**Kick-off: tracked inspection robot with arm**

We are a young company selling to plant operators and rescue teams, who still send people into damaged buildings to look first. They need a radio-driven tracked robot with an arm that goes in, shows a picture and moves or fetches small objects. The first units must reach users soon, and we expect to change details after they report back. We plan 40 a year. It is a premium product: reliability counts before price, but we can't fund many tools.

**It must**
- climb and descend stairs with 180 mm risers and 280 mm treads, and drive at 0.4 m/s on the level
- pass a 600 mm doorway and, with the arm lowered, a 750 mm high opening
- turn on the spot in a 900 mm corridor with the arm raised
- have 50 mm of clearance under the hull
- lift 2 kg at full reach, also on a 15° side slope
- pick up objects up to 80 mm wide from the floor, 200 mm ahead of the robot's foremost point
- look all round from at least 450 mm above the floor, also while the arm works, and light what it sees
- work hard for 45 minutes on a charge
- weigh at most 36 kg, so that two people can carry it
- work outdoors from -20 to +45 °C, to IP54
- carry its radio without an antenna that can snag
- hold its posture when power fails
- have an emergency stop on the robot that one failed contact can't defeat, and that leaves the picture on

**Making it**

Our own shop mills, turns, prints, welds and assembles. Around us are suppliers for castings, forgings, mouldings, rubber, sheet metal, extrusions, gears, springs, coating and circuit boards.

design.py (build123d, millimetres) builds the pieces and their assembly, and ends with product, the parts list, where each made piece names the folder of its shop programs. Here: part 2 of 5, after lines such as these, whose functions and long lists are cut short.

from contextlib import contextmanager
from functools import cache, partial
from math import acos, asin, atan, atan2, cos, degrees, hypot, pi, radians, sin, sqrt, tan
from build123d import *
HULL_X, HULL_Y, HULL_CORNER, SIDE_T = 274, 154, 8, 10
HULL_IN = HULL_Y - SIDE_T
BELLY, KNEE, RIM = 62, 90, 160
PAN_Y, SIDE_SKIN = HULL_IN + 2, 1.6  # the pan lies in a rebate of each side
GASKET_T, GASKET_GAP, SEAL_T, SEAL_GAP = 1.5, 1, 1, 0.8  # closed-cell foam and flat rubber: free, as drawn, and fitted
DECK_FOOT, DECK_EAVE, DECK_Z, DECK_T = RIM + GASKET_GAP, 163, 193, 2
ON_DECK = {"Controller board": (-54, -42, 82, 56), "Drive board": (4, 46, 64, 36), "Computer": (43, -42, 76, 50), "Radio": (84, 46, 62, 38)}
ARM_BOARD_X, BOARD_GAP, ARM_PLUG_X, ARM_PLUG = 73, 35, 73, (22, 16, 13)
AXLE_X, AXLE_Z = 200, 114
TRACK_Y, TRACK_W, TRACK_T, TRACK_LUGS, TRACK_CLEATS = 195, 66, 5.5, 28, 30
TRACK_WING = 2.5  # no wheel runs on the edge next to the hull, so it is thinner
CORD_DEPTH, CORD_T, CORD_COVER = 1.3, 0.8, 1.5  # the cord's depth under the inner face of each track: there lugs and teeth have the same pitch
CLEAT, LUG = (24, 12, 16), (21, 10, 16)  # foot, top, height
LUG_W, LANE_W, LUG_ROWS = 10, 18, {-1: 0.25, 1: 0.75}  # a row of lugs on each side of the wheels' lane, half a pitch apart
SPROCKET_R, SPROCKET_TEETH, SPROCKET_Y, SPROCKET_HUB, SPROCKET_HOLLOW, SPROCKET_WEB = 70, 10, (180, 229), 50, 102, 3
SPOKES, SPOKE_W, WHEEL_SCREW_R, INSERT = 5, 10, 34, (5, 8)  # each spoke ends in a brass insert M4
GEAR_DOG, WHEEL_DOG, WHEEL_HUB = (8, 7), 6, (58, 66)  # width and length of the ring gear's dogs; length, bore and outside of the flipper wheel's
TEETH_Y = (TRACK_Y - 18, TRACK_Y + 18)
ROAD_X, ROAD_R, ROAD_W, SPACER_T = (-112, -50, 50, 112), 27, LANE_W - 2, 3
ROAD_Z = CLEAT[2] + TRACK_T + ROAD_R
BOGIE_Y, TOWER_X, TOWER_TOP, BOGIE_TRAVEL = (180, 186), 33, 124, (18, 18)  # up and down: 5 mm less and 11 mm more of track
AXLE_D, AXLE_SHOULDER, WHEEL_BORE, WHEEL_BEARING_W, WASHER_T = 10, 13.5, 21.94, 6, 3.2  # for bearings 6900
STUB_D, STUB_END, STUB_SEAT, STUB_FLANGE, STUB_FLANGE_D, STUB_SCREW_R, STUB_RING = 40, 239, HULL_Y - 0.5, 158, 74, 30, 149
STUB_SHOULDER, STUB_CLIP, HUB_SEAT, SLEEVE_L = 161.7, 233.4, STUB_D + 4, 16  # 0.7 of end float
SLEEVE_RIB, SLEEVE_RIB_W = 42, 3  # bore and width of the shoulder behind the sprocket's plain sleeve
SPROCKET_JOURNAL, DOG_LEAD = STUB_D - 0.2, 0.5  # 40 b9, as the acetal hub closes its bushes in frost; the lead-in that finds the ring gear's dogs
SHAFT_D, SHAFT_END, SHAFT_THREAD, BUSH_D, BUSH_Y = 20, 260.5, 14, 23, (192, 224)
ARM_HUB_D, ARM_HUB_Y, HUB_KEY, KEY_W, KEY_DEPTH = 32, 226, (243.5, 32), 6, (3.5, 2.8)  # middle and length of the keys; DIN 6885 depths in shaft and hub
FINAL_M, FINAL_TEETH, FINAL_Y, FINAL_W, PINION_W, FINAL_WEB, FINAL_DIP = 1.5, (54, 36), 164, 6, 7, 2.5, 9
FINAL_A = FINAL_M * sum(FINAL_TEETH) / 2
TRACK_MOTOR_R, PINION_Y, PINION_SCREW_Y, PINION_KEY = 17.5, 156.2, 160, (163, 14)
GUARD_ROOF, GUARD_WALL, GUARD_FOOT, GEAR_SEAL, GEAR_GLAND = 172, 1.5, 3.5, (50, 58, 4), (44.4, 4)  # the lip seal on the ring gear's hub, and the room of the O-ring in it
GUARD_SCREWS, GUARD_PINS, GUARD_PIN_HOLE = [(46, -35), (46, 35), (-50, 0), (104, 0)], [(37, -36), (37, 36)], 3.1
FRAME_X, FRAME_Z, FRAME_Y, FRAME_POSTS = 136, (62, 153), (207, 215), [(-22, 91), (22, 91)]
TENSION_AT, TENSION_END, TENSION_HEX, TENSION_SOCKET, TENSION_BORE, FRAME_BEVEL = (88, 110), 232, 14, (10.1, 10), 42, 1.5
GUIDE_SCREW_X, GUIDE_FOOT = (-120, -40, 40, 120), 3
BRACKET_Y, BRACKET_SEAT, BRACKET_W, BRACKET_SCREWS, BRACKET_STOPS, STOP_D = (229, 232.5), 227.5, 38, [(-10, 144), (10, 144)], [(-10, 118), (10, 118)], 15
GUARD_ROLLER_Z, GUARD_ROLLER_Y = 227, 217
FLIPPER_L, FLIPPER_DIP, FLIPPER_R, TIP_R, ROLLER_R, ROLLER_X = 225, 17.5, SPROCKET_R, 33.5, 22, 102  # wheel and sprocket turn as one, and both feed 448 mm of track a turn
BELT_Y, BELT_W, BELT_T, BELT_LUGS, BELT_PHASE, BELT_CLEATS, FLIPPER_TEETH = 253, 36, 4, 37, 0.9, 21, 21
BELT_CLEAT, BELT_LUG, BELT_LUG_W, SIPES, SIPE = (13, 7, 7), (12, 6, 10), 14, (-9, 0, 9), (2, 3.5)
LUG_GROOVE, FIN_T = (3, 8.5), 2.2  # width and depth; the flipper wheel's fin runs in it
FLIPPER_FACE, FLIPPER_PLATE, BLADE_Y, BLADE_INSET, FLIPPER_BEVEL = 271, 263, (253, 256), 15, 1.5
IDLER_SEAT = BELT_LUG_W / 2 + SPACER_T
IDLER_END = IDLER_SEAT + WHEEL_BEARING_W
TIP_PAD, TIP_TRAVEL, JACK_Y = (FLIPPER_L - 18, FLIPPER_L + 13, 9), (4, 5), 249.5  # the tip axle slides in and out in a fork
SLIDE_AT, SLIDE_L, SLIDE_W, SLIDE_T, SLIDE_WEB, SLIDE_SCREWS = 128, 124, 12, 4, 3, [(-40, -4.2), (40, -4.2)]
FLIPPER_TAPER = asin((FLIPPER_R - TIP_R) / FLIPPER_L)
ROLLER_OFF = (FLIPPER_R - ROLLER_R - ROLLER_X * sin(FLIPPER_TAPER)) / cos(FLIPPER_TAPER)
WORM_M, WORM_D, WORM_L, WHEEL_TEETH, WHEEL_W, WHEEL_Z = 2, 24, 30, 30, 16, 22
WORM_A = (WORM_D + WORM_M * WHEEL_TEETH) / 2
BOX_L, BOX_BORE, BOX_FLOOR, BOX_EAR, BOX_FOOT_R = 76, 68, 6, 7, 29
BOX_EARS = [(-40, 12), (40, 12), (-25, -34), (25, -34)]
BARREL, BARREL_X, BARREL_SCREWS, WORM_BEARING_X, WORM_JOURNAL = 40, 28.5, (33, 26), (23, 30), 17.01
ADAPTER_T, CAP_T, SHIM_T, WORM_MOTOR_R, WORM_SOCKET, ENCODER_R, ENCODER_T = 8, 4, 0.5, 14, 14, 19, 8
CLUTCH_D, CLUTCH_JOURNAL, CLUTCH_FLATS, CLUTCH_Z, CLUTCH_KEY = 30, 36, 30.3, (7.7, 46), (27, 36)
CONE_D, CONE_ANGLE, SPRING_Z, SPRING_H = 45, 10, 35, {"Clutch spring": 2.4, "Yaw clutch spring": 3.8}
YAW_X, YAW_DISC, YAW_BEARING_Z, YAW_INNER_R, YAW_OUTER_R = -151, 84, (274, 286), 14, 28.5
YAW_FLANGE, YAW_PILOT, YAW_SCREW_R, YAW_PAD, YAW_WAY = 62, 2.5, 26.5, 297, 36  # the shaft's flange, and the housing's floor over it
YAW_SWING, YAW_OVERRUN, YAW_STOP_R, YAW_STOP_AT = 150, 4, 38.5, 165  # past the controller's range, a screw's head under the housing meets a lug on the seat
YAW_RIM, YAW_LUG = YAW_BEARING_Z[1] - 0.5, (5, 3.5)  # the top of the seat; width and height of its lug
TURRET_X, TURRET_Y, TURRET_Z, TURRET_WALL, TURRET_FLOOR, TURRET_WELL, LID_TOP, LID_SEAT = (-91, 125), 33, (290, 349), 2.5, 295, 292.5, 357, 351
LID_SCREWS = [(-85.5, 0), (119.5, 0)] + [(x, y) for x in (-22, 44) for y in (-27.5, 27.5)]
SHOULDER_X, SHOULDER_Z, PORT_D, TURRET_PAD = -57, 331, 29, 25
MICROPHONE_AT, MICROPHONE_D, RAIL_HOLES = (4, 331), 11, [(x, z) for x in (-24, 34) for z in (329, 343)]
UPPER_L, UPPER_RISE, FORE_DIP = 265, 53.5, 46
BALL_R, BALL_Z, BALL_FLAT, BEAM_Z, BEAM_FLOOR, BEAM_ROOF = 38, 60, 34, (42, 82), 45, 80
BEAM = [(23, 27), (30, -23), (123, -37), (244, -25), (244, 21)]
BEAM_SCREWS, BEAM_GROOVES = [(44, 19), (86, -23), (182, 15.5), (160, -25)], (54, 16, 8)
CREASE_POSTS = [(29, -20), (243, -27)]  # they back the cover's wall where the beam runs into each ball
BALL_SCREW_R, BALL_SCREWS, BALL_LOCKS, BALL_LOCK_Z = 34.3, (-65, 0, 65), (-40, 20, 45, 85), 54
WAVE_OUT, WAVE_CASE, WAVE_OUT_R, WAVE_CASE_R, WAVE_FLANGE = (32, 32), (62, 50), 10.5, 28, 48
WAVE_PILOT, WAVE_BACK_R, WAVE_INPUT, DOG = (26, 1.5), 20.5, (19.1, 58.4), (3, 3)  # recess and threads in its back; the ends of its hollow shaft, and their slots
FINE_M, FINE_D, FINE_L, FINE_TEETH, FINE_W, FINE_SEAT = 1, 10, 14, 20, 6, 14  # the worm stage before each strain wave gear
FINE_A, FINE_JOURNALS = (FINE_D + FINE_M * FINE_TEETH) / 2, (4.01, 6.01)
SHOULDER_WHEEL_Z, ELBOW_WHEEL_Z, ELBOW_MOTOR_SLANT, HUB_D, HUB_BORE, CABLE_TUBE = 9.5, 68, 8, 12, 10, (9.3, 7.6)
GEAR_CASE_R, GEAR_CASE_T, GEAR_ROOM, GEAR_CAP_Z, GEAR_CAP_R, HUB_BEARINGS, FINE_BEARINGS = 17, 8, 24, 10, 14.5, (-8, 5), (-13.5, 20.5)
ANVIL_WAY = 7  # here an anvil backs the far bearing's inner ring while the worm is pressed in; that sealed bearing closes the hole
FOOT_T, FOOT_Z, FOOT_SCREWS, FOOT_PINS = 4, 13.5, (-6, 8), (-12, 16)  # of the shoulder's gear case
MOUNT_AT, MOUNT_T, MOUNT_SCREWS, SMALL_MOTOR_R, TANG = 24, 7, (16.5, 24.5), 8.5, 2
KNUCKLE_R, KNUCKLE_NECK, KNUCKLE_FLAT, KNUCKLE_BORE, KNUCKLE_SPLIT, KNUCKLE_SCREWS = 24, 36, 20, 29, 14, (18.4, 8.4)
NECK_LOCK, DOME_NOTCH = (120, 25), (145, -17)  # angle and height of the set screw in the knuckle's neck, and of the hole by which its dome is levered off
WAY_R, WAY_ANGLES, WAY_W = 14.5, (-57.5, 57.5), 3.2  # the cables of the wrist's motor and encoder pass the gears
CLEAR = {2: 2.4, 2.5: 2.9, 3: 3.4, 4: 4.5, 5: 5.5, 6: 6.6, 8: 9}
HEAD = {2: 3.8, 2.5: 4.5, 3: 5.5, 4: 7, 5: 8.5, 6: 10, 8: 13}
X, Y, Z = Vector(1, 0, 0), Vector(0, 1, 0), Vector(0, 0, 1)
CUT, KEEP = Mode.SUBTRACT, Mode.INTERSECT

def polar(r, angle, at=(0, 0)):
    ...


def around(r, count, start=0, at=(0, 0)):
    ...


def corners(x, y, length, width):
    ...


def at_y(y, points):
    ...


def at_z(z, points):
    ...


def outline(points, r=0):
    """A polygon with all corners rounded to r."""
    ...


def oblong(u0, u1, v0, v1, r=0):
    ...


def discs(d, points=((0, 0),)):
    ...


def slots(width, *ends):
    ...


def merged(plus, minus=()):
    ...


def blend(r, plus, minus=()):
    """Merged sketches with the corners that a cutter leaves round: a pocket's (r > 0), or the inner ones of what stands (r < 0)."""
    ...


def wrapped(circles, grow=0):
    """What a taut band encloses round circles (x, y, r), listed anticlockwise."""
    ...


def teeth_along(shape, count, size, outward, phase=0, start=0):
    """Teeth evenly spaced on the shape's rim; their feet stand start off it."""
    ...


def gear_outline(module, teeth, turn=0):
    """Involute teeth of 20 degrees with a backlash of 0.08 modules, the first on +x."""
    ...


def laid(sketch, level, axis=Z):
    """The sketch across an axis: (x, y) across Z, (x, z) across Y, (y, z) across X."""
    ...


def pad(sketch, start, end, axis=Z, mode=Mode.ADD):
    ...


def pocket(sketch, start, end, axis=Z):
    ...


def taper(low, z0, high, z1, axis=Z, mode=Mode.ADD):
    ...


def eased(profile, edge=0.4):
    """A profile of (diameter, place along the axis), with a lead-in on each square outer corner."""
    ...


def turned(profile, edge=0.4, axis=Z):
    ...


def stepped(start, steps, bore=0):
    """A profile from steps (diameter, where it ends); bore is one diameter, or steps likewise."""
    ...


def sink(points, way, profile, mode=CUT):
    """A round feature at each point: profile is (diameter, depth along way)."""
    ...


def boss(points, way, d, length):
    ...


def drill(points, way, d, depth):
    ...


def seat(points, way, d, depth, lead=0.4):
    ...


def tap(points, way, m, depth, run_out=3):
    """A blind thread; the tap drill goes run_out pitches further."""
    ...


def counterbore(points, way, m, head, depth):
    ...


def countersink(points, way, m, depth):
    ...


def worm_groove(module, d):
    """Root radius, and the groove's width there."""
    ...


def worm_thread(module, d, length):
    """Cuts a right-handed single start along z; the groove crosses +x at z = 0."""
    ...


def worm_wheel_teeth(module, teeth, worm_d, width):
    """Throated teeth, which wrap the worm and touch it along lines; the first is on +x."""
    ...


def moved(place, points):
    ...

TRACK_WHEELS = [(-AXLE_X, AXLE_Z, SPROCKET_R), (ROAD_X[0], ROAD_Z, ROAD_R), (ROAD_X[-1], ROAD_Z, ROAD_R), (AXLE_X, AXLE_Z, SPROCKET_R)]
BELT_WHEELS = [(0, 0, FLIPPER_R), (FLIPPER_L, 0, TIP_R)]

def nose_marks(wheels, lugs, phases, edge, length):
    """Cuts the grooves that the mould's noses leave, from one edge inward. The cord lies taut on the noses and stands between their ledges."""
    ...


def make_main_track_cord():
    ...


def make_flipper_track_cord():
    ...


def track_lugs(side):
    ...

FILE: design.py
def make_main_track():
    inside, back = wrapped(TRACK_WHEELS), wrapped(TRACK_WHEELS, TRACK_T)
    with BuildPart() as p:
        pad(merged([back, *teeth_along(back, TRACK_CLEATS, CLEAT, 1)], [inside]), -TRACK_W / 2, TRACK_W / 2)
        pocket(wrapped(TRACK_WHEELS, TRACK_T - TRACK_WING), -TRACK_W / 2, -LANE_W / 2 - LUG_W)
        for side in LUG_ROWS:
            pad(track_lugs(side), side * LANE_W / 2, side * (LANE_W / 2 + LUG_W))
        pad(oblong(-400, 400, 0, 300), -TRACK_W, TRACK_W, Z, KEEP)
        for side, edge in ((-1, LANE_W / 2 + LUG_W), (1, TRACK_W / 2)):
            nose_marks(TRACK_WHEELS, TRACK_LUGS, [LUG_ROWS[side] + k / 8 for k in (3, 5)], side * edge, edge - 1)
        add(make_main_track_cord(), mode=CUT)
    return p.part


def flipper_band(sawn):
    inside, back = wrapped(BELT_WHEELS), wrapped(BELT_WHEELS, BELT_T)
    with BuildPart() as p:
        pad(merged([back, *teeth_along(back, BELT_CLEATS, BELT_CLEAT, 1)], [inside]), -BELT_W / 2, BELT_W / 2)
        pad(merged(teeth_along(wrapped(BELT_WHEELS, CORD_DEPTH), BELT_LUGS, BELT_LUG, -1, BELT_PHASE, CORD_DEPTH)), -BELT_LUG_W / 2, BELT_LUG_W / 2)
        if sawn:
            pocket(wrapped(BELT_WHEELS, LUG_GROOVE[1] - BELT_LUG[2]), -LUG_GROOVE[0] / 2, LUG_GROOVE[0] / 2)
            for z in SIPES:
                pocket(merged([wrapped(BELT_WHEELS, 20)], [wrapped(BELT_WHEELS, BELT_T + BELT_CLEAT[2] - SIPE[1])]), z - SIPE[0] / 2, z + SIPE[0] / 2)
        for side in (-1, 1):
            nose_marks(BELT_WHEELS, BELT_LUGS, [BELT_PHASE, BELT_PHASE + 0.5], side * BELT_W / 2, (BELT_W - BELT_LUG_W) / 2 - 0.5)
        add(make_flipper_track_cord(), mode=CUT)
    return p.part


def make_flipper_track():
    return flipper_band(True)


def lug_pockets(r, count, lug, corner, play):
    """play: beside the lug's foot, 8 mm over the rim, and beside its top, which swings aside as it enters."""
    (foot, top, height), (mouth, swing) = lug, play
    gap = outline([(r + 8, -foot / 2 - mouth), (r + 8, foot / 2 + mouth), (r - height - 1, top / 2 + swing), (r - height - 1, -top / 2 - swing)], corner)
    return merged([gap.rotate(Axis.Z, 360 * k / count) for k in range(count)])


def spokes(width, reach):
    return slots(width, *[((0, 0), q) for q in around(reach, SPOKES)])


def make_sprocket():
    """Its plain middle runs in the lane between the lugs; each side has a row of teeth. The ring gear's dogs stand in slots of its hub, and the flipper wheel's between its spokes."""
    (inner, outer), (low, high), stagger = SPROCKET_Y, TEETH_Y, 180 / SPROCKET_TEETH
    with BuildPart() as p:
        pad(discs(2 * SPROCKET_R), low, high)
        for side, face, turn in ((-1, low, 0), (1, high, stagger)):
            pocket(lug_pockets(SPROCKET_R, SPROCKET_TEETH, LUG, 5.2, (3.5, 4.4)).rotate(Axis.Z, turn), face, TRACK_Y + side * ROAD_W / 2)
            drill(at_z(face, around(SPROCKET_R - 8.8, SPROCKET_TEETH, turn + stagger)), Z * -side, 12.5, high - low)
        pocket(discs(SPROCKET_HOLLOW), low, inner)
        pocket(discs(SPROCKET_HOLLOW), inner + SPROCKET_WEB, high)
        drill(at_z(inner, around(38, SPOKES, 180 / SPOKES)), Z, 22, SPROCKET_WEB)
        pad(blend(-5.2, [discs(SPROCKET_HUB), spokes(SPOKE_W, WHEEL_SCREW_R)]), inner, outer)
        seat([(0, 0, outer)], -Z, HUB_SEAT, outer - inner - SLEEVE_L - SLEEVE_RIB_W)
        seat([(0, 0, inner)], Z, HUB_SEAT, SLEEVE_L)
        drill([(0, 0, inner)], Z, SLEEVE_RIB, outer - inner)
        pocket(spokes(GEAR_DOG[0], GEAR_SEAL[0] / 2), inner, inner + GEAR_DOG[1] + 0.5)
        for end in around(GEAR_SEAL[0] / 2, SPOKES):
            extrude(laid(slots(GEAR_DOG[0] + 2 * DOG_LEAD, ((0, 0), end)), inner), DOG_LEAD, taper=45, mode=CUT)
        drill(at_z(outer, around(WHEEL_SCREW_R, SPOKES)), -Z, INSERT[0], 4 * INSERT[1])
    return p.part


FLIPPER_WEB, FLIPPER_RIM = 246.5, (241, 260)


def make_flipper_wheel():
    """A fin across each tooth gap runs in the lugs' groove, and keeps the track on both ways."""
    (back, face), (foot, _, height) = FLIPPER_RIM, BELT_LUG
    gaps, notches = (lug_pockets(FLIPPER_R, FLIPPER_TEETH, lug, 3.2, (3, 2.2)) for lug in (BELT_LUG, (foot, foot - 2.5, height - LUG_GROOVE[1] - 0.5)))
    with BuildPart() as p:
        pad(discs(2 * FLIPPER_R), back, face)
        pocket(gaps, back, face)
        pad(merged([discs(2 * FLIPPER_R)], [notches]), BELT_Y - FIN_T / 2, BELT_Y + FIN_T / 2)
        pocket(discs(113), back, FLIPPER_WEB - 3.5)
        pocket(discs(113), FLIPPER_WEB, face)
        pad(blend(-4.2, [discs(WHEEL_HUB[1]), spokes(SPOKE_W - 1, WHEEL_SCREW_R)]), SPROCKET_Y[1], FLIPPER_WEB)
        pad(merged([discs(WHEEL_HUB[1])], [spokes(SPOKE_W + 0.05, FLIPPER_R)]), SPROCKET_Y[1] - WHEEL_DOG, SPROCKET_Y[1])
        drill([(0, 0, face)], -Z, WHEEL_HUB[0], 40)  # DIN 471 asks 52.6 to open the circlip
        drill(at_z(face, around(WHEEL_SCREW_R, SPOKES)), -Z, CLEAR[4], 40)
        pocket(slots(18, *zip(around(45.5, SPOKES, 20), around(45.5, SPOKES, 52))), back, face)
    return p.part


def make_sprocket_spacer():
    """Stands behind a front sprocket, in the ring gear's place."""
    with BuildPart() as p:
        turned(stepped(FINAL_Y - 2, [(46, SPROCKET_Y[0] - 0.1)], STUB_D + 0.3))
    return p.part


def make_stub_axle():
    """Grooves for an O-ring 37 x 2 and a circlip DIN 471 40; the inner recess takes a lip seal 20 x 32 x 7, and the outer one the flipper arm's hub."""
    fit, journal, ramp, lead = STUB_D - 0.05, SPROCKET_JOURNAL, 1, 2
    root = stepped(HULL_IN, [(fit, STUB_RING - 1.4), (37, STUB_RING + 1.4), (fit, STUB_SEAT), (STUB_FLANGE_D, STUB_FLANGE), (46, STUB_SHOULDER), (fit, SPROCKET_Y[0] - ramp)])[:-2]
    outside = stepped(SPROCKET_Y[0], [(journal, SPROCKET_Y[0] + SLEEVE_L + 1), (30, SPROCKET_Y[1] - 13), (journal, STUB_CLIP), (37.5, STUB_CLIP + 1.85), (journal, STUB_END - lead)])[:-2]
    inside = stepped(HULL_IN, [(32, BUSH_Y[0]), (BUSH_D, BUSH_Y[1]), (ARM_HUB_D + 1.5, STUB_END)])[:-2]
    with BuildPart() as p:
        turned([*root, *outside, (journal - lead, STUB_END), *inside[::-1]])
        countersink(at_z(STUB_FLANGE, around(STUB_SCREW_R, 6, 30)), -Z, 5, STUB_FLANGE - STUB_SEAT)
    return p.part


BOX_Y, SHAFT_FIT = HULL_IN - BOX_L, SHAFT_D - 0.02
KEY_FLOOR, KEY_ROOF = SHAFT_D / 2 - KEY_DEPTH[0], SHAFT_D / 2 + KEY_DEPTH[1]


def key_seat(middle, length, width=KEY_W, floor=KEY_FLOOR, side=1):
    """A DIN 6885 keyseat on the +x or the -x side of a shaft along z."""
    pocket(slots(width, ((0, middle - (length - width) / 2), (0, middle + (length - width) / 2))), side * floor, side * 20, X)


def make_cross_shaft():
    """It has no shoulder, and two keys for each arm: 87 MPa on their flanks when one flipper alone makes the clutch slip."""
    with BuildPart() as p:
        turned(stepped(-SHAFT_END, [(SHAFT_FIT, -ARM_HUB_Y), (SHAFT_D, ARM_HUB_Y), (SHAFT_FIT, SHAFT_END)]), 0.5)
        for s in (-1, 1):
            for side in (-1, 1):
                key_seat(s * HUB_KEY[0], HUB_KEY[1], side=side)
            tap([(0, 0, s * SHAFT_END)], Z * -s, 6, SHAFT_THREAD)
        key_seat(BOX_Y + CLUTCH_KEY[0], CLUTCH_KEY[1])
    return p.part


def ring_gear_blank(stock=0):
    """stock: what is left on the diameters of the seal's land and of the bush's seat for grinding."""
    (gland, depth), end = GEAR_GLAND, SPROCKET_Y[0] + GEAR_DOG[1]
    return eased(stepped(FINAL_Y, [(FINAL_M * (FINAL_TEETH[0] + 2), FINAL_Y + FINAL_W), (GEAR_SEAL[0] + stock, end)], [(HUB_SEAT - stock, SPROCKET_Y[0] - depth), (gland, end)]))


def make_ring_gear():
    """Runs on its own bush, so that it stays in its grease when the sprocket is drawn off its dogs."""
    face, hub = FINAL_Y + FINAL_W, SPROCKET_Y[0]
    with BuildPart() as p:
        turned(ring_gear_blank(), 0)
        pocket(merged([discs(90)], [gear_outline(FINAL_M, FINAL_TEETH[0])]), FINAL_Y, face)
        pocket(merged([discs(70)], [discs(GEAR_SEAL[0] + 1)]), FINAL_Y + FINAL_WEB, face)
        drill(at_z(FINAL_Y, around(30.2, 15)), Z, 7, FINAL_WEB)
        pocket(merged([discs(60)], [spokes(GEAR_DOG[0] + 0.04, 40)]), hub, hub + GEAR_DOG[1])
    return p.part


def track_pinion_blank(stock=0):
    """stock: what is left on the bore's diameter for grinding."""
    return eased(stepped(PINION_Y, [(20, FINAL_Y), (FINAL_M * (FINAL_TEETH[1] + 2), FINAL_Y + PINION_W)], 10 - stock))


def make_track_pinion():
    face = FINAL_Y + PINION_W
    with BuildPart() as p:
        turned(track_pinion_blank(), 0)
        pocket(merged([discs(60)], [gear_outline(FINAL_M, FINAL_TEETH[1])]), FINAL_Y, face)
        pocket(merged([discs(43)], [discs(20)]), FINAL_Y + FINAL_WEB, face)
        drill(at_z(FINAL_Y, around(16, 8, 22.5)), Z, 8, FINAL_WEB)
        pocket(oblong(0, 6.4, -1.5, 1.5), PINION_Y, face)  # DIN 6885, 3 x 3
        drill([(6, 0, PINION_SCREW_Y)], X, 3, 6)
    return p.part


def guard_room(grow):
    """Both gears' rooms, 1 mm off their tips."""
    return [(x, 0, FINAL_M * (teeth + 2) / 2 + 1 + grow) for x, teeth in zip((0, FINAL_A), FINAL_TEETH)]


def guard_outline(grow):
    return blend(grow - 8, [discs(2 * r, [(x, y)]) for x, y, r in guard_room(grow)])


def make_gear_guard():
    """The final drive's case, packed with lithium grease. Its ears bear on the hull, and set the gasket's squeeze; two dowels centre its lip seal."""
    (bore, d, width), foot = GEAR_SEAL, HULL_Y + GUARD_FOOT
    ears = [slots(9, ((0, 0), GUARD_SCREWS[2]), ((0, 0), GUARD_SCREWS[3])), slots(10, *zip(GUARD_SCREWS, GUARD_PINS))]
    with BuildPart() as p:
        pad(blend(-5.2, [wrapped(guard_room(3)), *ears]), HULL_Y, foot)
        pad(guard_outline(GUARD_WALL), foot, GUARD_ROOF + GUARD_WALL)
        pad(discs(d + 4), GUARD_ROOF, GUARD_ROOF + width + 1)
        pocket(guard_outline(3.5), HULL_Y, HULL_Y + GASKET_GAP)
        pocket(guard_outline(0), HULL_Y, GUARD_ROOF)
        seat([(0, 0, GUARD_ROOF)], Z, d, width)
        drill([(0, 0, GUARD_ROOF)], Z, bore + 1, width + 1)  # this lip keeps grit off the seal
        drill(at_z(HULL_Y, GUARD_SCREWS), Z, CLEAR[3], GUARD_FOOT)
        drill(at_z(HULL_Y, GUARD_PINS), Z, 2.98, GUARD_FOOT)
    return p.part


def make_guard_gasket():
    with BuildPart() as p:
        pad(merged([guard_outline(3)], [guard_outline(0)]), 0, GASKET_T)
    return p.part


def make_side_frame():
    low, high = FRAME_Z
    inner, outer = FRAME_Y
    scallops = discs(52, [(x, low - 13) for x in (-90, -30, 30, 90)])
    bosses = [slots(d, *[(q, (q[0], edge)) for q in points]) for d, points, edge in ((20, FRAME_POSTS, low), (30, [TENSION_AT], low), (9, BRACKET_STOPS + [(x, high - 10) for x in GUIDE_SCREW_X[1:3]], high))]
    bosses += [oblong(x - 12, x + 12, high - 14, high + 9, 4) for x in GUIDE_SCREW_X[::3]]
    with BuildPart() as p:
        pad(merged([oblong(-FRAME_X, FRAME_X, low, high)], [discs(2 * SPROCKET_R + 8, [(s * AXLE_X, AXLE_Z) for s in (-1, 1)]), scallops]), inner, outer)
        pocket(outline([(high - FRAME_BEVEL, outer), (high, outer), (high, outer - FRAME_BEVEL)]), -FRAME_X, FRAME_X, X)
        pocket(blend(5.2, [oblong(-120, 120, low + 16, high - 4)], bosses), inner, outer - SIDE_SKIN)
        drill(at_z(outer, FRAME_POSTS), -Z, CLEAR[8], 8)
        seat(at_z(inner, [TENSION_AT]), Z, 20.5, 8)
        drill(at_z(outer, BRACKET_SCREWS + BRACKET_STOPS), -Z, 5, 8)
        tap([(x, high, (inner + outer) / 2) for x in GUIDE_SCREW_X], -Y, 4, 8.5)
    return p.part


def make_frame_post():
    with BuildPart() as p:
        turned(stepped(BOGIE_Y[1], [(16, FRAME_Y[0])], CLEAR[8]))
    return p.part


def make_bogie_block():
    """Stands between hull and beam; its lips keep the beam level while it slides."""
    (x, y), (back, front) = FRAME_POSTS[1], BOGIE_Y
    with BuildPart() as p:
        pad(blend(-5.2, [discs(18, FRAME_POSTS), oblong(-x, x, y - 2, y + 2)]), HULL_Y, back)
        pad(oblong(-TOWER_X - 4, TOWER_X + 4, y - 10, y + 13, 1), back - 3, front - 1)
        pocket(merged([oblong(-TOWER_X - 0.05, TOWER_X + 0.05, 0, RIM), oblong(-FRAME_X, FRAME_X, 0, y - 4)]), back, front)
        drill(at_z(back, FRAME_POSTS), -Z, 8.2, back - HULL_Y)
    return p.part


def make_bogie_beam():
    """Carries the road wheels. Pushed down, it tightens the track; the side frame's two screws clamp it through the slots."""
    (back, front), (up, down), (near, far), post = BOGIE_Y, BOGIE_TRAVEL, ROAD_X[2:], FRAME_POSTS[0][1]
    low, arch, shoulder, end = ROAD_Z - 8, ROAD_Z + 7, TRACK_Y - SPACER_T / 2 - WHEEL_BEARING_W, TRACK_Y + SPACER_T / 2 + WHEEL_BEARING_W - 0.2
    half = [(TOWER_X - 18, arch), (TOWER_X - 5, low), (near + 7, low), (near + 20, arch), (far - 20, arch), (far - 7, low), (far + 8, low), (far + 8, arch + 3), (far - 20, arch + 13),
            (near + 20, arch + 17), (near - 2, arch + 8), (TOWER_X, arch + 8), (TOWER_X, TOWER_TOP)]
    with BuildPart() as p:
        pad(outline(half + [(-x, y) for x, y in half[::-1]], 5.2), back, front)
        pocket(slots(8.4, *[((x, y - up), (x, y + down)) for x, y in FRAME_POSTS]), back, front)
        pocket(oblong(-12, 12, post - up, TOWER_TOP - 7, 5.2), back, front)
        sink([(x, ROAD_Z, 0) for x in ROAD_X], Z, [(AXLE_SHOULDER, front), (AXLE_SHOULDER, shoulder), (AXLE_D, shoulder), (AXLE_D, end - 0.4), (AXLE_D - 0.8, end)], Mode.ADD)
        tap([(x, ROAD_Z, end) for x in ROAD_X], -Z, 5, 10.5)
    return p.part

def make_road_wheel():
    """Runs on the band between the rows of lugs, on two bearings 6900; z from the track's middle."""
    with BuildPart() as p:
        turned(stepped(-ROAD_W / 2, [(2 * ROAD_R, ROAD_W / 2)], [(WHEEL_BORE, -SPACER_T / 2), (19, SPACER_T / 2), (WHEEL_BORE, ROAD_W / 2)]), 0.6)
        drill(at_z(-ROAD_W / 2, around(19, 8, 20)), Z, 11, ROAD_W)
    return p.part


def hex_outline(flats):
    return outline(around(flats / sqrt(3), 6))


def tension_shaft_blank():
    socket = TENSION_SOCKET[0]
    return eased(stepped(HULL_Y - 6, [(11.9, BOGIE_Y[0]), (18, FRAME_Y[0] - 3), (28, FRAME_Y[0]), (17.5, FRAME_Y[0] + 4), (20, TENSION_END)], [(0, TENSION_END - TENSION_BORE), (socket - 0.1, TENSION_END)]))


def make_tension_shaft():
    """Turned by an ISO 2936 key of 10 mm, and locked to the side frame by the nut on its M20 x 1.5."""
    with BuildPart() as p:
        turned(tension_shaft_blank(), 0)
        pocket(merged([discs(30)], [hex_outline(TENSION_HEX - 0.06)]), *BOGIE_Y)
        pocket(hex_outline(TENSION_SOCKET[0]), TENSION_END - TENSION_SOCKET[1], TENSION_END)
    return p.part


def make_tension_lever():
    """From the tension shaft; its nose presses on the middle of the bogie beam."""
    nose = (-TENSION_AT[0], TOWER_TOP + 5 - TENSION_AT[1])
    knee = (-30, nose[1] + 11)
    with BuildPart() as p:
        pad(blend(-5.2, [discs(24), slots(10, ((0, 0), knee), (knee, nose))]), *BOGIE_Y)
        pocket(hex_outline(TENSION_HEX), *BOGIE_Y)
        drill([(0, 0, sum(BOGIE_Y) / 2)], -Y, 3, 12)
    return p.part


def make_top_guide():
    reach, top = FRAME_X - 10, AXLE_Z + SPROCKET_R - LUG[2] - 0.3 - FRAME_Z[1]
    with BuildPart() as p:
        pad(outline([(-reach, 0), (reach, 0), (reach, top - 5), (reach - 15, top), (15 - reach, top), (-reach, top - 5)]), FRAME_Y[0] - 4, FRAME_Y[0])
        pad(oblong(-reach, reach, 0, GUIDE_FOOT), FRAME_Y[0], FRAME_Y[1])
        drill([(x, 0, sum(FRAME_Y) / 2) for x in GUIDE_SCREW_X], Y, 5, GUIDE_FOOT)
    return p.part


def make_roller_bracket():
    """Its roller keeps the track's upper run from jumping off."""
    inner, outer = BRACKET_Y
    half, low = BRACKET_W / 2, BRACKET_STOPS[0][1] + STOP_D / 2
    with BuildPart() as p:
        pad(merged([oblong(-half, half, low, GUARD_ROLLER_Z - 8), discs(BRACKET_W, [(0, GUARD_ROLLER_Z - 8)])]), inner, outer)
        pad(oblong(-half, half, low, FRAME_Z[1] + 5), FRAME_Y[1], inner)
        boss([(0, GUARD_ROLLER_Z, inner)], -Z, 19, inner - GUARD_ROLLER_Y - 11)
        sink([(0, GUARD_ROLLER_Z, GUARD_ROLLER_Y)], Z, [(14.2, 0), (15, 0.4), (15, 11)], Mode.ADD)
        pocket(slots(CLEAR[5], *[((x, y - 3), (x, y + 4)) for x, y in BRACKET_SCREWS]), FRAME_Y[1], outer)
        pocket(slots(9.5, *[((x, y - 3), (x, y + 4)) for x, y in BRACKET_SCREWS]), BRACKET_SEAT, outer)
        drill([(0, GUARD_ROLLER_Z, GUARD_ROLLER_Y)], Z, 6, 20)
    return p.part


def make_bracket_stop():
    with BuildPart() as p:
        turned(stepped(FRAME_Y[1], [(STOP_D, BRACKET_Y[1])], [(CLEAR[5], BRACKET_SEAT), (9, BRACKET_Y[1])]))
    return p.part


def blade_edge(side):
    """The middle of a slide rail on a flipper arm, with y out of the blade's edge."""
    return Rot(0, 0, -side * degrees(FLIPPER_TAPER)) * Pos(SLIDE_AT, side * (FLIPPER_R - BLADE_INSET)) * Rot(0, 0, 90 - 90 * side)


def make_flipper_arm_left():
    hub_r, step, flank, tip_r = FLIPPER_R - BLADE_INSET, (72, 79), 30, TIP_R - BLADE_INSET
    (low, high), (root, end, half) = BLADE_Y, TIP_PAD
    shape = wrapped([(0, 0, hub_r), (FLIPPER_L, 0, tip_r)])
    part_of = lambda x0, x1: merged([shape], [oblong(-100, x0, -100, 100), oblong(x1, 400, -100, 100)])
    rib = lambda k: outline([(6, high), (6, high + k * (FLIPPER_FACE - high)), (-2, high + k * (FLIPPER_FACE - high)), (-2 - k * flank, high)])
    hollow = blend(6, [wrapped([(0, 0, hub_r - 3), (FLIPPER_L, 0, tip_r - 3)])], [oblong(step[0] - 4, 400, -100, 100), slots(34, ((0, 0), (100, 0)))])
    with BuildPart() as p:
        pad(part_of(-90, step[1]), FLIPPER_PLATE, FLIPPER_FACE)
        chamfer(p.edges().group_by(Axis.Z)[-1].sort_by(Axis.X)[:-1], FLIPPER_BEVEL)
        pocket(merged([hollow, oblong(19, step[0] - 4, -12, 12, 6)]), FLIPPER_PLATE, FLIPPER_FACE - SIDE_SKIN)
        pad(part_of(*step), low, FLIPPER_PLATE)
        pad(part_of(step[0], 300), low, high)
        taper(rib(1), step[1], rib(0.1), FLIPPER_L - TIP_R - 2, X)
        pad(discs(ARM_HUB_D), ARM_HUB_Y, FLIPPER_PLATE)
        pad(oblong(root, end, -half, half, 2), BELT_Y - BELT_LUG_W / 2, BELT_Y + BELT_LUG_W / 2)
        pocket(slots(AXLE_D + 0.1, ((FLIPPER_L - TIP_TRAVEL[0], 0), (FLIPPER_L + TIP_R, 0))), ARM_HUB_Y, FLIPPER_PLATE)
        drill([(root, 0, JACK_Y)], X, 4, FLIPPER_L - root)
        sink([(ROLLER_X, ROLLER_OFF, BELT_Y)], Z, [(AXLE_SHOULDER, 0), (AXLE_SHOULDER, IDLER_SEAT), (AXLE_D, IDLER_SEAT), (AXLE_D, IDLER_END - 0.4), (AXLE_D - 0.8, IDLER_END)], Mode.ADD)
        seat([(0, 0, FLIPPER_FACE)], -Z, 28, FLIPPER_FACE - FLIPPER_PLATE, 1.5)
        seat([(0, 0, ARM_HUB_Y)], Z, SHAFT_D, SHAFT_END - ARM_HUB_Y)
        drill([(0, 0, FLIPPER_PLATE)], -Z, 16, FLIPPER_PLATE - SHAFT_END)  # the end screw clamps this ledge to the shaft
        pocket(oblong(-KEY_ROOF, KEY_ROOF, -KEY_W / 2, KEY_W / 2), ARM_HUB_Y, FLIPPER_PLATE)  # DIN 6885, two of 6 x 6
        tap([(ROLLER_X, ROLLER_OFF, BELT_Y + IDLER_END)], -Z, 5, 10.5)
        drill(at_z(low, [q for side in (-1, 1) for q in moved(blade_edge(side), SLIDE_SCREWS)]), Z, 3, high - low)
    return p.part


def make_flipper_arm_right():
    left = make_flipper_arm_left()
    with BuildPart() as p:
        add(left)
        mirror(about=Plane.XZ, mode=Mode.REPLACE)
    return p.part


def make_slide_rail():
    """Lies 1 mm under the lugs of a flipper track, and bears them over the edge of a step."""
    half = SLIDE_L / 2
    with BuildPart() as p:
        pad(outline([(-half, 0), (half, 0), (half, 1.5), (half - 10, SLIDE_T), (10 - half, SLIDE_T), (-half, 1.5)]), BELT_Y - SLIDE_W / 2, BELT_Y + SLIDE_W / 2)
        pad(outline([(-half, 0), (16 - half, -8), (half - 16, -8), (half, 0)]), BLADE_Y[0] - SLIDE_WEB, BLADE_Y[0])
        drill(at_z(BLADE_Y[0], SLIDE_SCREWS), -Z, CLEAR[3], SLIDE_WEB)
    return p.part


def make_tip_axle():
    """Its two screws clamp both tip wheels' inner rings and spacers to the arm's fork; a set screw jacks it outward."""
    end = IDLER_END - 0.2
    with BuildPart() as p:
        turned(stepped(-end, [(AXLE_D, end)]))
        for s in (-1, 1):
            tap([(0, 0, s * end)], Z * -s, 5, 10.5)
    return p.part


def idler(r):
    """Runs beside the lugs of a flipper track, on a bearing 6900 that snaps in behind a barb; z from the track's middle."""
    inner, outer, barb = BELT_LUG_W / 2 + 0.5, BELT_W / 2 + 1, WHEEL_BORE - 0.54
    with BuildPart() as p:
        turned([(19, inner), (2 * r, inner), (2 * r, outer), (31, outer), (barb, IDLER_END + 0.9), (barb, IDLER_END + 0.5), (WHEEL_BORE, IDLER_END - 0.3), (WHEEL_BORE, IDLER_SEAT), (19, IDLER_SEAT)], 0.6)
        if r > ROLLER_R:
            pocket(merged([discs(2 * r - 6)], [discs(29)]), inner, outer - 3)
    return p.part


def make_tip_wheel():
    return idler(TIP_R)


def make_flipper_roller():
    return idler(ROLLER_R)


# ---------------------------------------------------------------- worm drive
BARREL_HOLES = corners(0, 0, *BARREL_SCREWS)


def ear(rim, place, r, blend_r):
    """A round ear that runs out into a circle about the origin."""
    far, reach = hypot(*place), rim + blend_r - 0.01
    spread = degrees(acos((reach ** 2 + far ** 2 - (r + blend_r) ** 2) / (2 * reach * far)))
    left, right = (polar(reach, degrees(atan2(place[1], place[0])) + s * spread) for s in (-1, 1))
    return merged([merged([outline([(0, 0), left, place, right])], [discs(2 * blend_r - 0.01, [left, right])]), discs(2 * r + 0.02, [place])])


def make_worm_box():
    cup, half = discs(BOX_BORE + 4), BARREL / 2
    with BuildPart() as p:
        pad(cup, 0, BOX_L)
        pad(blend(-8.2, [cup, oblong(-BARREL_X, BARREL_X, 0, WORM_A + half)]), 0, WHEEL_Z + half)
        pad(merged([cup, *[ear(BOX_BORE / 2 + 2, q, 5.5, 8.2) for q in BOX_EARS]]), BOX_L - BOX_EAR, BOX_L)
        seat([(0, 0, BOX_L)], -Z, BOX_BORE, BOX_L - BOX_FLOOR)
        drill(at_z(BOX_L, BOX_EARS), -Z, CLEAR[5], BOX_EAR)
        drill([(0, 0, 0)], Z, BUSH_D, BOX_FLOOR)
        drill(at_z(0, around(BOX_FOOT_R, 4, 45)), Z, 5, BOX_FLOOR)
        drill(at_z(0, around(ENCODER_R, 2)), Z, 3, BOX_FLOOR)
        for s in (-1, 1):
            pocket(oblong(WORM_A - half + 0.9, WORM_A, 0, WHEEL_Z + half), s * BARREL_X, s * BOX_BORE / 2, X)
            seat([(s * BARREL_X, WORM_A, WHEEL_Z)], X * -s, 30, BARREL_X)
            tap([(s * BARREL_X, WORM_A + v, WHEEL_Z + u) for u, v in BARREL_HOLES], X * -s, 3, 6.5)
    return p.part


def barrel_end(thickness, shim=0):
    """The worm's bearing stands out of the box, and centres the plate."""
    pad(oblong(-BARREL / 2, BARREL / 2, 1 - BARREL / 2, BARREL / 2 - 1, 3), 0, thickness)
    seat([(0, 0, 0)], Z, 30.05, WORM_BEARING_X[1] - BARREL_X - shim)
    drill([(0, 0, 0)], Z, 24, 2.2)
    drill(at_z(0, BARREL_HOLES), Z, CLEAR[3], thickness)


def make_worm_cap():
    with BuildPart() as p:
        barrel_end(CAP_T, SHIM_T)
    return p.part


def make_motor_adapter():
    with BuildPart() as p:
        barrel_end(ADAPTER_T)
        seat([(0, 0, ADAPTER_T)], -Z, 20, ADAPTER_T)
        counterbore(at_z(0, around(WORM_MOTOR_R, 4)), Z, 3, 5, ADAPTER_T)
    return p.part


def worm_blank(stock=0):
    """stock: what is left on the journals' diameter for grinding."""
    neck, (inner, outer), journal = 2 * worm_groove(WORM_M, WORM_D)[0] - 0.2, WORM_BEARING_X, WORM_JOURNAL + stock
    return eased(stepped(-outer, [(journal, -inner), (neck, -WORM_L / 2), (WORM_D + 2 * WORM_M, WORM_L / 2), (neck, inner), (journal, outer)], [(11, outer - WORM_SOCKET - 4), (0, outer - WORM_SOCKET), (8, outer)]))


def make_worm():
    with BuildPart() as p:
        turned(worm_blank(), 0)
        pocket(oblong(-10, 10, -1.6, 1.6), WORM_BEARING_X[1] - 6, WORM_BEARING_X[1])  # takes the motor shaft's cross pin
        worm_thread(WORM_M, WORM_D, WORM_L)
    return p.part


def cone(z):
    """A point of the profile of the clutch's two cones, which narrow toward the wheel's middle."""
    return CONE_D + 2 * (abs(z - WHEEL_Z) - WHEEL_W / 2) * tan(radians(CONE_ANGLE)), z


def make_worm_wheel():
    with BuildPart() as p:
        worm_wheel_teeth(WORM_M, WHEEL_TEETH, WORM_D, WHEEL_W)
        sink([(0, 0, -WHEEL_Z)], Z, [cone(WHEEL_Z + k * WHEEL_W / 2) for k in (-1, 0, 1)])
    return p.part


CLUTCH_FACES = (WHEEL_Z - 1, WHEEL_Z + 1)


def beyond_flats(across):
    return [oblong(-30, 30, s * across / 2, s * 30) for s in (-1, 1)]


def make_clutch_hub():
    """The nut on its M30 x 1.5 presses the disc spring, and so sets the torque at which the wheel slips between the two cones."""
    (low, high), foot = CLUTCH_FACES, WHEEL_Z - WHEEL_W / 2 - 1
    journal = stepped(low, [(CLUTCH_JOURNAL - 0.05, SPRING_Z - 2.5), (CLUTCH_D - 2.2, SPRING_Z), (CLUTCH_D, CLUTCH_Z[1])])[:-2]
    with BuildPart() as p:
        turned([(CLUTCH_D, CLUTCH_Z[0]), (CLUTCH_D, foot), cone(foot), cone(low), *journal, *[(SHAFT_D + 0.03, z) for z in CLUTCH_Z[::-1]]])
        pocket(merged(beyond_flats(CLUTCH_FLATS)), high - 1, SPRING_Z)
        pocket(oblong(0, KEY_ROOF, -KEY_W / 2, KEY_W / 2), *CLUTCH_Z)  # DIN 6885, 6 x 6
    return p.part


def clutch_plate_blank():
    flange = SPRING_Z - 2.5
    return [cone(CLUTCH_FACES[1]), cone(flange), (64, flange), (64, SPRING_Z), (25, SPRING_Z), (25, CLUTCH_FACES[1])]


def make_clutch_plate():
    """The hub's flats drive it, so that both cones carry torque and the nut carries none."""
    with BuildPart() as p:
        turned(clutch_plate_blank())
        pocket(blend(4.2, [discs(CLUTCH_JOURNAL + 0.1)], beyond_flats(CLUTCH_FLATS + 0.3)), *CLUTCH_Z)
    return p.part


def make_clutch_spacer():
    with BuildPart() as p:
        turned(stepped(CLUTCH_Z[1], [(27, BOX_L - 4), (38, BOX_L - 0.3)], SHAFT_D + 0.3))
    return p.part


# ---------------------------------------------------------------- yaw and shoulder
SEAT_Z, YAW_SHAFT_Z = DECK_Z + BOX_L, (DECK_Z - ENCODER_T - 2, TURRET_Z[0] + YAW_PILOT)
YAW_SCREWS, YAW_PINS = around(YAW_SCREW_R, 3, 90), [(0, -YAW_SCREW_R)]  # the arm's screws stand clear of the shoulder motor; the dowel carries the yaw torque
YAW_STOP = [polar(YAW_STOP_R, YAW_STOP_AT)]


def make_yaw_seat():
    """Takes a crossed roller bearing RU42. The lug on its rim stops the arm both ways, so that a slipping clutch can't wind up the cables."""
    low, (width, height) = YAW_BEARING_Z[0], YAW_LUG
    top, middle, half = YAW_RIM + height, YAW_STOP_AT - 180, 180 - YAW_SWING - YAW_OVERRUN - degrees(asin(HEAD[4] / 2 / YAW_STOP_R))
    lug = outline([(0, 0), polar(YAW_DISC, middle - half), polar(YAW_DISC, middle + half)])
    with BuildPart() as p:
        turned(stepped(SEAT_Z - 2, [(BOX_BORE - 0.05, SEAT_Z), (96, SEAT_Z + 8), (YAW_DISC, YAW_RIM), (2 * YAW_STOP_R + width, top)],
                       [(42, SEAT_Z), (22, low - 1), (46, low), (70.02, YAW_RIM), (2 * YAW_STOP_R - width, top)]))
        pocket(merged([discs(YAW_DISC)], [lug]), YAW_RIM, top)
        drill(at_z(SEAT_Z, BOX_EARS), Z, 5, 8)
        drill(at_z(SEAT_Z + 8, BOX_EARS), Z, 7, 10)
        drill(at_z(low, around(YAW_OUTER_R, 6)), -Z, 3, 10)
    return p.part


def make_yaw_shaft():
    """Stays screwed to its bearing when the arm is lifted off; its flange passes the hood's hole."""
    low, top = YAW_SHAFT_Z
    under = YAW_BEARING_Z[1] + 0.5
    with BuildPart() as p:
        turned(stepped(low, [(SHAFT_D, YAW_BEARING_Z[1]), (37, under), (YAW_FLANGE - 0.05, top)], 10))
        key_seat(DECK_Z + CLUTCH_KEY[0], CLUTCH_KEY[1])
        counterbore(at_z(top, around(YAW_INNER_R, 6)), -Z, 3, 3.2, top - YAW_BEARING_Z[1])
        drill(at_z(top, YAW_SCREWS), -Z, 4, top - under)
        drill(at_z(top, YAW_PINS), -Z, 3.98, top - under)
    return p.part


def turret_outline(inset):
    (front, rear), half = TURRET_X, TURRET_Y - inset
    return wrapped([(front + 18, 18 - TURRET_Y, 18 - inset), (rear - TURRET_Y, 0, half), (front + 18, TURRET_Y - 18, 18 - inset)])


def lid_posts():
    return slots(9, *[((x, y), (x, 2 * y) if y else (1.2 * x, 0)) for x, y in LID_SCREWS])


def turret_room():
    return blend(5.5, [turret_outline(TURRET_WALL)], [lid_posts(), oblong(-100, LID_SCREWS[2][0], TURRET_PAD, 50)])


SHOULDER_SCREWS, SHOULDER_PINS = ([(SHOULDER_X + x, SHOULDER_WHEEL_Z - FOOT_Z) for x in row] for row in (FOOT_SCREWS, FOOT_PINS))
ARM_BOARD = (ARM_BOARD_X, 0, *ON_DECK["Drive board"][2:])


def make_shoulder_housing():
    axis, edge = (SHOULDER_X, SHOULDER_Z), YAW_FLANGE / 2 + 1.5
    with BuildPart() as p:
        pad(turret_outline(0), *TURRET_Z)
        pocket(turret_room(), YAW_PAD, TURRET_Z[1])
        pocket(oblong(-80.5, -edge, -28, 23, 8.5), TURRET_FLOOR, YAW_PAD)
        pocket(merged([oblong(-78, -edge - 3, -27, -9.5, 8.5), oblong(edge + 3, 110, -22, 22, 8.5)]), TURRET_WELL, YAW_PAD)
        tap(at_z(TURRET_Z[1], LID_SCREWS), -Z, 3, 7)
        seat([(0, 0, TURRET_Z[0])], Z, YAW_FLANGE, YAW_PILOT)
        for points, d in (([(0, 0)], YAW_WAY), (YAW_SCREWS, CLEAR[4]), (YAW_PINS, 4.02), (YAW_STOP, 4), (SHOULDER_SCREWS, 3), (SHOULDER_PINS, 2.98)):
            drill(at_z(TURRET_Z[0], points), Z, d, YAW_PAD - TURRET_Z[0])
        seat(at_y(TURRET_Y, [axis]), -Y, WAVE_OUT[0] + 0.05, TURRET_Y - WAVE_OUT[1])
        drill(at_y(TURRET_Y, [axis]), -Y, 13, TURRET_Y - TURRET_PAD)
        drill(at_y(TURRET_Y, around(WAVE_OUT_R, 6, 0, axis)), -Y, CLEAR[4], TURRET_Y - TURRET_PAD)
        seat(at_y(-TURRET_Y, [axis]), Y, PORT_D, TURRET_WALL)
        drill(at_y(-TURRET_Y, [MICROPHONE_AT]), Y, MICROPHONE_D, TURRET_WALL)
        drill(at_y(-TURRET_Y, RAIL_HOLES), Y, 2.5, 1.5)
    return p.part


def make_shoulder_lid():
    bevel = 6
    with BuildPart() as p:
        pad(turret_outline(0), TURRET_Z[1], LID_TOP)
        chamfer(p.edges().group_by(Axis.Z)[-1], bevel)
        board_posts = slots(7, *[((x, y), (x + (x > ARM_BOARD_X) * 13, 2 * y)) for x, y in corners(*ARM_BOARD)])
        pocket(blend(4.2, [turret_outline(8)], [board_posts, lid_posts()]), TURRET_Z[1], LID_TOP - 2)  # a boss closes each counterbore against the rain
        tap(at_z(TURRET_Z[1], corners(*ARM_BOARD)), Z, 3, 5)  # the drive board hangs here, with its plugs downward
        counterbore(at_z(LID_TOP, LID_SCREWS), -Z, 3, LID_TOP - LID_SEAT, 10)
    return p.part


def make_port_plug():
    """Closes the port through which the shoulder's screws are driven, and carries the service socket."""
    with BuildPart() as p:
        turned(stepped(-8, [(PORT_D + 0.06, 0)], [(12.2, -6), (PORT_D - 3, 0)]))
    return p.part


GEAR_CAP_SCREWS = [polar(GEAR_CAP_R, a) for a in (-20, 90, 200)]
ELBOW_CASE_SCREWS, WAVE_BACK = around(WAVE_BACK_R, 2, 13), around(WAVE_BACK_R, 2, 13 - ELBOW_MOTOR_SLANT)
FOOT_Y = TURRET_FLOOR - SHOULDER_Z


def gear_case_outline(hand, *ears):
    barrel = wrapped([(0, 0, GEAR_CASE_R), (GEAR_CASE_T - GEAR_CASE_R, -FINE_A, GEAR_CASE_T), (GEAR_CASE_R - GEAR_CASE_T, -FINE_A, GEAR_CASE_T)])
    return blend(-3.2, [barrel, oblong(0, hand * MOUNT_AT, -FINE_A - GEAR_CASE_T, MOUNT_SCREWS[1] + 3.5 - FINE_A), *ears])


def gear_case_rooms(hand):
    """Closed and packed with grease. The wheel turns about z; the worm lies under it, with its motor at +x, or at -x if hand is -1."""
    mouth, way, (far, _) = [(hand * MOUNT_AT, -FINE_A, 0)], X * -hand, FINE_BEARINGS
    seat([(0, 0, GEAR_CASE_T)], -Z, GEAR_ROOM, GEAR_CASE_T + FINE_W / 2 + 1)
    drill([(0, 0, HUB_BEARINGS[0])], Z, 18, GEAR_CASE_T)
    drill([(0, 0, 0)], -Z, 16, 2 * GEAR_CASE_T)
    tap(at_z(GEAR_CASE_T, GEAR_CAP_SCREWS), -Z, 2, 5)
    seat(mouth, way, 13, MOUNT_AT - far - 4)
    drill(mouth, way, 9, MOUNT_AT - far)
    drill(mouth, way, ANVIL_WAY, MOUNT_AT + GEAR_CASE_R)
    tap([(hand * MOUNT_AT, y - FINE_A, 0) for y in MOUNT_SCREWS], way, 3, 6)


def make_shoulder_gear_case():
    """Stands on two dowels in the housing's floor."""
    left, right = FOOT_PINS[0] - 3.5, FOOT_PINS[1] + 3.5
    with BuildPart() as p:
        pad(gear_case_outline(1), -GEAR_CASE_T, GEAR_CASE_T)
        pad(oblong(-GEAR_CASE_R, MOUNT_AT, FOOT_Y, 0), GEAR_CASE_T - 5, GEAR_CASE_T)
        pad(oblong(left, right, FOOT_Y, FOOT_Y + FOOT_T), GEAR_CASE_T, FOOT_Z + 4)
        gear_case_rooms(1)
        for row, d in ((FOOT_SCREWS, CLEAR[3]), (FOOT_PINS, 3.02)):
            drill([(x, FOOT_Y, FOOT_Z) for x in row], Y, d, FOOT_T)
    return p.part


def make_elbow_gear_case():
    """Its spigot stands in the back of the strain wave gear."""
    d, depth = WAVE_PILOT[0] - 0.04, WAVE_PILOT[1] - 0.3
    with BuildPart() as p:
        pad(gear_case_outline(-1, slots(7, ((0, 0), ELBOW_CASE_SCREWS[0]))), -GEAR_CASE_T, GEAR_CASE_T)
        sink([(0, 0, -GEAR_CASE_T)], -Z, [(d, 0), (d, depth - 0.3), (d - 0.6, depth)], Mode.ADD)
        gear_case_rooms(-1)
        drill(at_z(GEAR_CASE_T, ELBOW_CASE_SCREWS), -Z, CLEAR[3], 2 * GEAR_CASE_T)
    return p.part


def make_gear_case_cap():
    low = HUB_BEARINGS[1]
    with BuildPart() as p:
        turned(stepped(low, [(21, low + 1), (GEAR_ROOM - 0.03, GEAR_CASE_T), (2 * GEAR_CASE_R, GEAR_CAP_Z)], [(18.02, low + 4.05), (16, GEAR_CAP_Z)]), 0.3)
        drill(at_z(GEAR_CAP_Z, GEAR_CAP_SCREWS), -Z, CLEAR[2], GEAR_CAP_Z - GEAR_CASE_T)
    return p.part


def make_motor_mount():
    """z along the motor's axis, x toward the wheel. The worm's bearing stands out of the gear case, and centres it."""
    with BuildPart() as p:
        pad(oblong(-11.5, MOUNT_SCREWS[1] + 3.5, -GEAR_CASE_T, GEAR_CASE_T, 3), 0, MOUNT_T)
        drill([(0, 0, 0)], Z, 13, FINE_BEARINGS[1] + 5.05 - MOUNT_AT)
        drill([(0, 0, 0)], Z, 10.5, MOUNT_T)
        counterbore(at_z(0, around(SMALL_MOTOR_R, 2)), Z, 2, 3, MOUNT_T)
        drill([(x, 0, 0) for x in MOUNT_SCREWS], Z, CLEAR[3], MOUNT_T)
    return p.part


FINE_END = MOUNT_AT + MOUNT_T - 2


def joint_worm_blank(stock=0):
    """stock: what is left on the journals' diameter for grinding."""
    far, near = FINE_BEARINGS
    return eased(stepped(far, [(FINE_JOURNALS[0] + stock, far + 4), (5.4, -FINE_L / 2), (FINE_D + 2 * FINE_M, FINE_L / 2), (7.3, near), (FINE_JOURNALS[1] + stock, FINE_END)]), 0.3)


def make_joint_worm():
    """Runs between bearings 684 and 686; the tang of the motor's shaft lies loose in its slot."""
    with BuildPart() as p:
        turned(joint_worm_blank(), 0)
        pocket(oblong(-5, 5, -TANG / 2 - 0.05, TANG / 2 + 0.05), FINE_END - 3.3, FINE_END)
        worm_thread(FINE_M, FINE_D, FINE_L)
    return p.part


def make_joint_wheel():
    with BuildPart() as p:
        worm_wheel_teeth(FINE_M, FINE_TEETH, FINE_D, FINE_W)
        seat([(0, 0, FINE_W / 2)], -Z, FINE_SEAT, FINE_W, 0.3)
    return p.part


DOG_Z = WAVE_INPUT[1] + 0.3 - ELBOW_WHEEL_Z


def joint_hub_blank():
    low, high = HUB_BEARINGS
    return eased(stepped(DOG_Z - DOG[1], [(HUB_D + 0.01, low + 4), (FINE_SEAT + 0.04, FINE_W / 2), (16, high - 1), (FINE_SEAT, high), (HUB_D + 0.01, GEAR_CAP_Z)], HUB_BORE), 0.3)


def make_joint_hub():
    """Carries the wheel between two bearings 6701. Its two dogs drive the slots of the wave generator, and lift out of them."""
    with BuildPart() as p:
        turned(joint_hub_blank(), 0)
        pocket(merged(beyond_flats(DOG[0] - 0.1)), DOG_Z - DOG[1], DOG_Z)
    return p.part


def make_shoulder_cable_tube():
    """Is screwed to the back of the strain wave gear, and keeps the cables off the fast hub."""
    outside, bore = CABLE_TUBE
    low, top = SHOULDER_WHEEL_Z - GEAR_CAP_Z - 0.5, BALL_Z + 2.4
    with BuildPart() as p:
        pad(merged([slots(8, WAVE_BACK), discs(18)], [discs(12)]), BALL_Z, top)
        turned([(bore, low), (outside, low), (outside, BALL_Z), (14, BALL_Z), (14, top), (bore + 2, top), (bore, top - 1)], 0)
        drill(at_z(top, WAVE_BACK), -Z, 3.2, top - BALL_Z)
    return p.part


def make_elbow_cable_tube():
    """Stands in the knuckle."""
    outside, bore = CABLE_TUBE
    with BuildPart() as p:
        turned(stepped(KNUCKLE_SPLIT - 1, [(13.8, KNUCKLE_SPLIT), (12.8, WAVE_INPUT[0] - 0.6), (outside, ELBOW_WHEEL_Z + GEAR_CAP_Z + 0.5)], bore), 0)
    return p.part


# ---------------------------------------------------------------- arm
BALLS = [((0, 0), 180), ((UPPER_L, 0), 0)]
BALL_HOLES = [polar(BALL_SCREW_R, out + a, centre) for centre, out in BALLS for a in BALL_SCREWS]
BALL_LOCK_WAYS = [(Vector(*centre, BALL_LOCK_Z), Vector(polar(1, out + a))) for centre, out in BALLS for a in BALL_LOCKS]
ELBOW_DRIVE = Pos(UPPER_L, 0, ELBOW_WHEEL_Z) * Rot(0, 0, -ELBOW_MOTOR_SLANT)


def ball_zone(r, middle, z0, z1, points=((0, 0),)):
    """The slice of a ball between two heights, at each point."""
    section = merged([discs(2 * r, [(0, middle)])], [oblong(-99, 0, -200, 200), oblong(-99, 99, -200, z0), oblong(-99, 99, z1, 200)])
    with Locations(*points):
        add(Solid.revolve(section.moved(Plane.XZ.location).face(), 360, Axis.Z).rotate(Axis.Z, 90))


def beam_half(face):
    with BuildPart(mode=Mode.PRIVATE) as p:
        pad(outline(BEAM, 6), BALL_Z, face)
        fillet(p.edges().filter_by_position(Axis.Z, face - 0.01, face + 0.01), 4)
    return p.part


def blend_balls(part):
    rims = [edge for face in part.faces().filter_by(GeomType.SPHERE) for edge in face.edges()]
    fillet([edge for edge in rims if 10 < (edge @ 0.5).X < UPPER_L - 10 and 1 < abs((edge @ 0.5).Z - BALL_Z) < BALL_Z - BALL_FLAT - 1], 3.2)


def beam_room(ball_d, more_posts=()):
    """The hollow of the upper arm, with a round room in each ball."""
    way = outline([(10, 12), (10, -16), (123, -34), (255, -22), (255, 17.5), (60, 22.5), (60, 12)])
    posts = slots(10, *[((x, y), (x, 2 * y)) for x, y in (*BEAM_SCREWS[1:], *more_posts)])
    return blend(4.2, [way, discs(ball_d, [centre for centre, _ in BALLS])], [posts])


def make_upper_arm():
    centres, (first, pitch, count) = [centre for centre, _ in BALLS], BEAM_GROOVES
    with BuildPart() as p:
        add(beam_half(BEAM_Z[0]))
        ball_zone(BALL_R, BALL_Z, BALL_FLAT, BALL_Z, centres)
        blend_balls(p)
        pocket(beam_room(WAVE_CASE[1] + 4), WAVE_FLANGE, BALL_Z)
        pocket(oblong(36, 230, -15, 8, 5), BEAM_FLOOR, BALL_Z)
        drill(at_z(BALL_Z, centres), -Z, WAVE_CASE[0] + 0.2, BALL_Z - WAVE_FLANGE)
        seat(at_z(WAVE_FLANGE, centres), -Z, WAVE_CASE[1] + 0.04, WAVE_FLANGE - BALL_FLAT - 2)
        drill(at_z(BALL_FLAT, centres), Z, WAVE_OUT[0] + 2, 3)
        tap(at_z(WAVE_FLANGE, [q for centre in centres for q in around(WAVE_CASE_R, 8, 0, centre)]), -Z, 3, 6)
        tap(at_z(BALL_Z, BALL_HOLES), -Z, 3, 6)
        counterbore(at_z(BEAM_Z[0], BEAM_SCREWS), Z, 3, 4, BALL_Z - BEAM_Z[0])
        pocket(slots(2.2, *[((first + k * pitch, 11), (first + k * pitch + 5, y)) for k in range(count) for y in (-15, 17.5)]), BEAM_Z[0], BEAM_Z[0] + 0.6)
        for centre, way in BALL_LOCK_WAYS:
            drill([centre + way * BALL_R], -way, 4, 8)
    return p.part


def make_upper_arm_cover():
    centres = [centre for centre, _ in BALLS]
    with BuildPart() as p:
        add(beam_half(BEAM_Z[1]))
        ball_zone(BALL_R, BALL_Z, BALL_Z, BALL_Z + BALL_R + 1, centres)
        blend_balls(p)
        pocket(beam_room(WAVE_CASE[1] + 6, CREASE_POSTS), BALL_Z, BEAM_ROOF)
        for d, depth in ((WAVE_CASE[0] + 0.2, 3.5), (52, 24.5), (44, 28), (35, 31), (22, 34)):
            drill(at_z(BALL_Z, centres), Z, d, depth)
        tap(at_z(BALL_Z, BEAM_SCREWS), Z, 3, 7.5)
        drill(at_z(BALL_Z, BALL_HOLES), Z, CLEAR[3], 6)
        pocket(slots(6.4, *[(polar(BALL_SCREW_R, out + a, centre), polar(BALL_R + 5, out + a, centre)) for centre, out in BALLS for a in BALL_SCREWS]), BALL_Z + 5, BALL_Z + BALL_R)
    return p.part

def cable_notch(reach):
    return slots(WAY_W, *[((0, 0), polar(reach - WAY_W / 2, angle)) for angle in WAY_ANGLES])


NECK_WAY = Vector(polar(1, NECK_LOCK[0]))
DOME_WAY = Vector(*polar(sqrt(KNUCKLE_R ** 2 - DOME_NOTCH[1] ** 2), DOME_NOTCH[0]), DOME_NOTCH[1]).normalized()


def on_neck(r):
    return Z * NECK_LOCK[1] + NECK_WAY * r
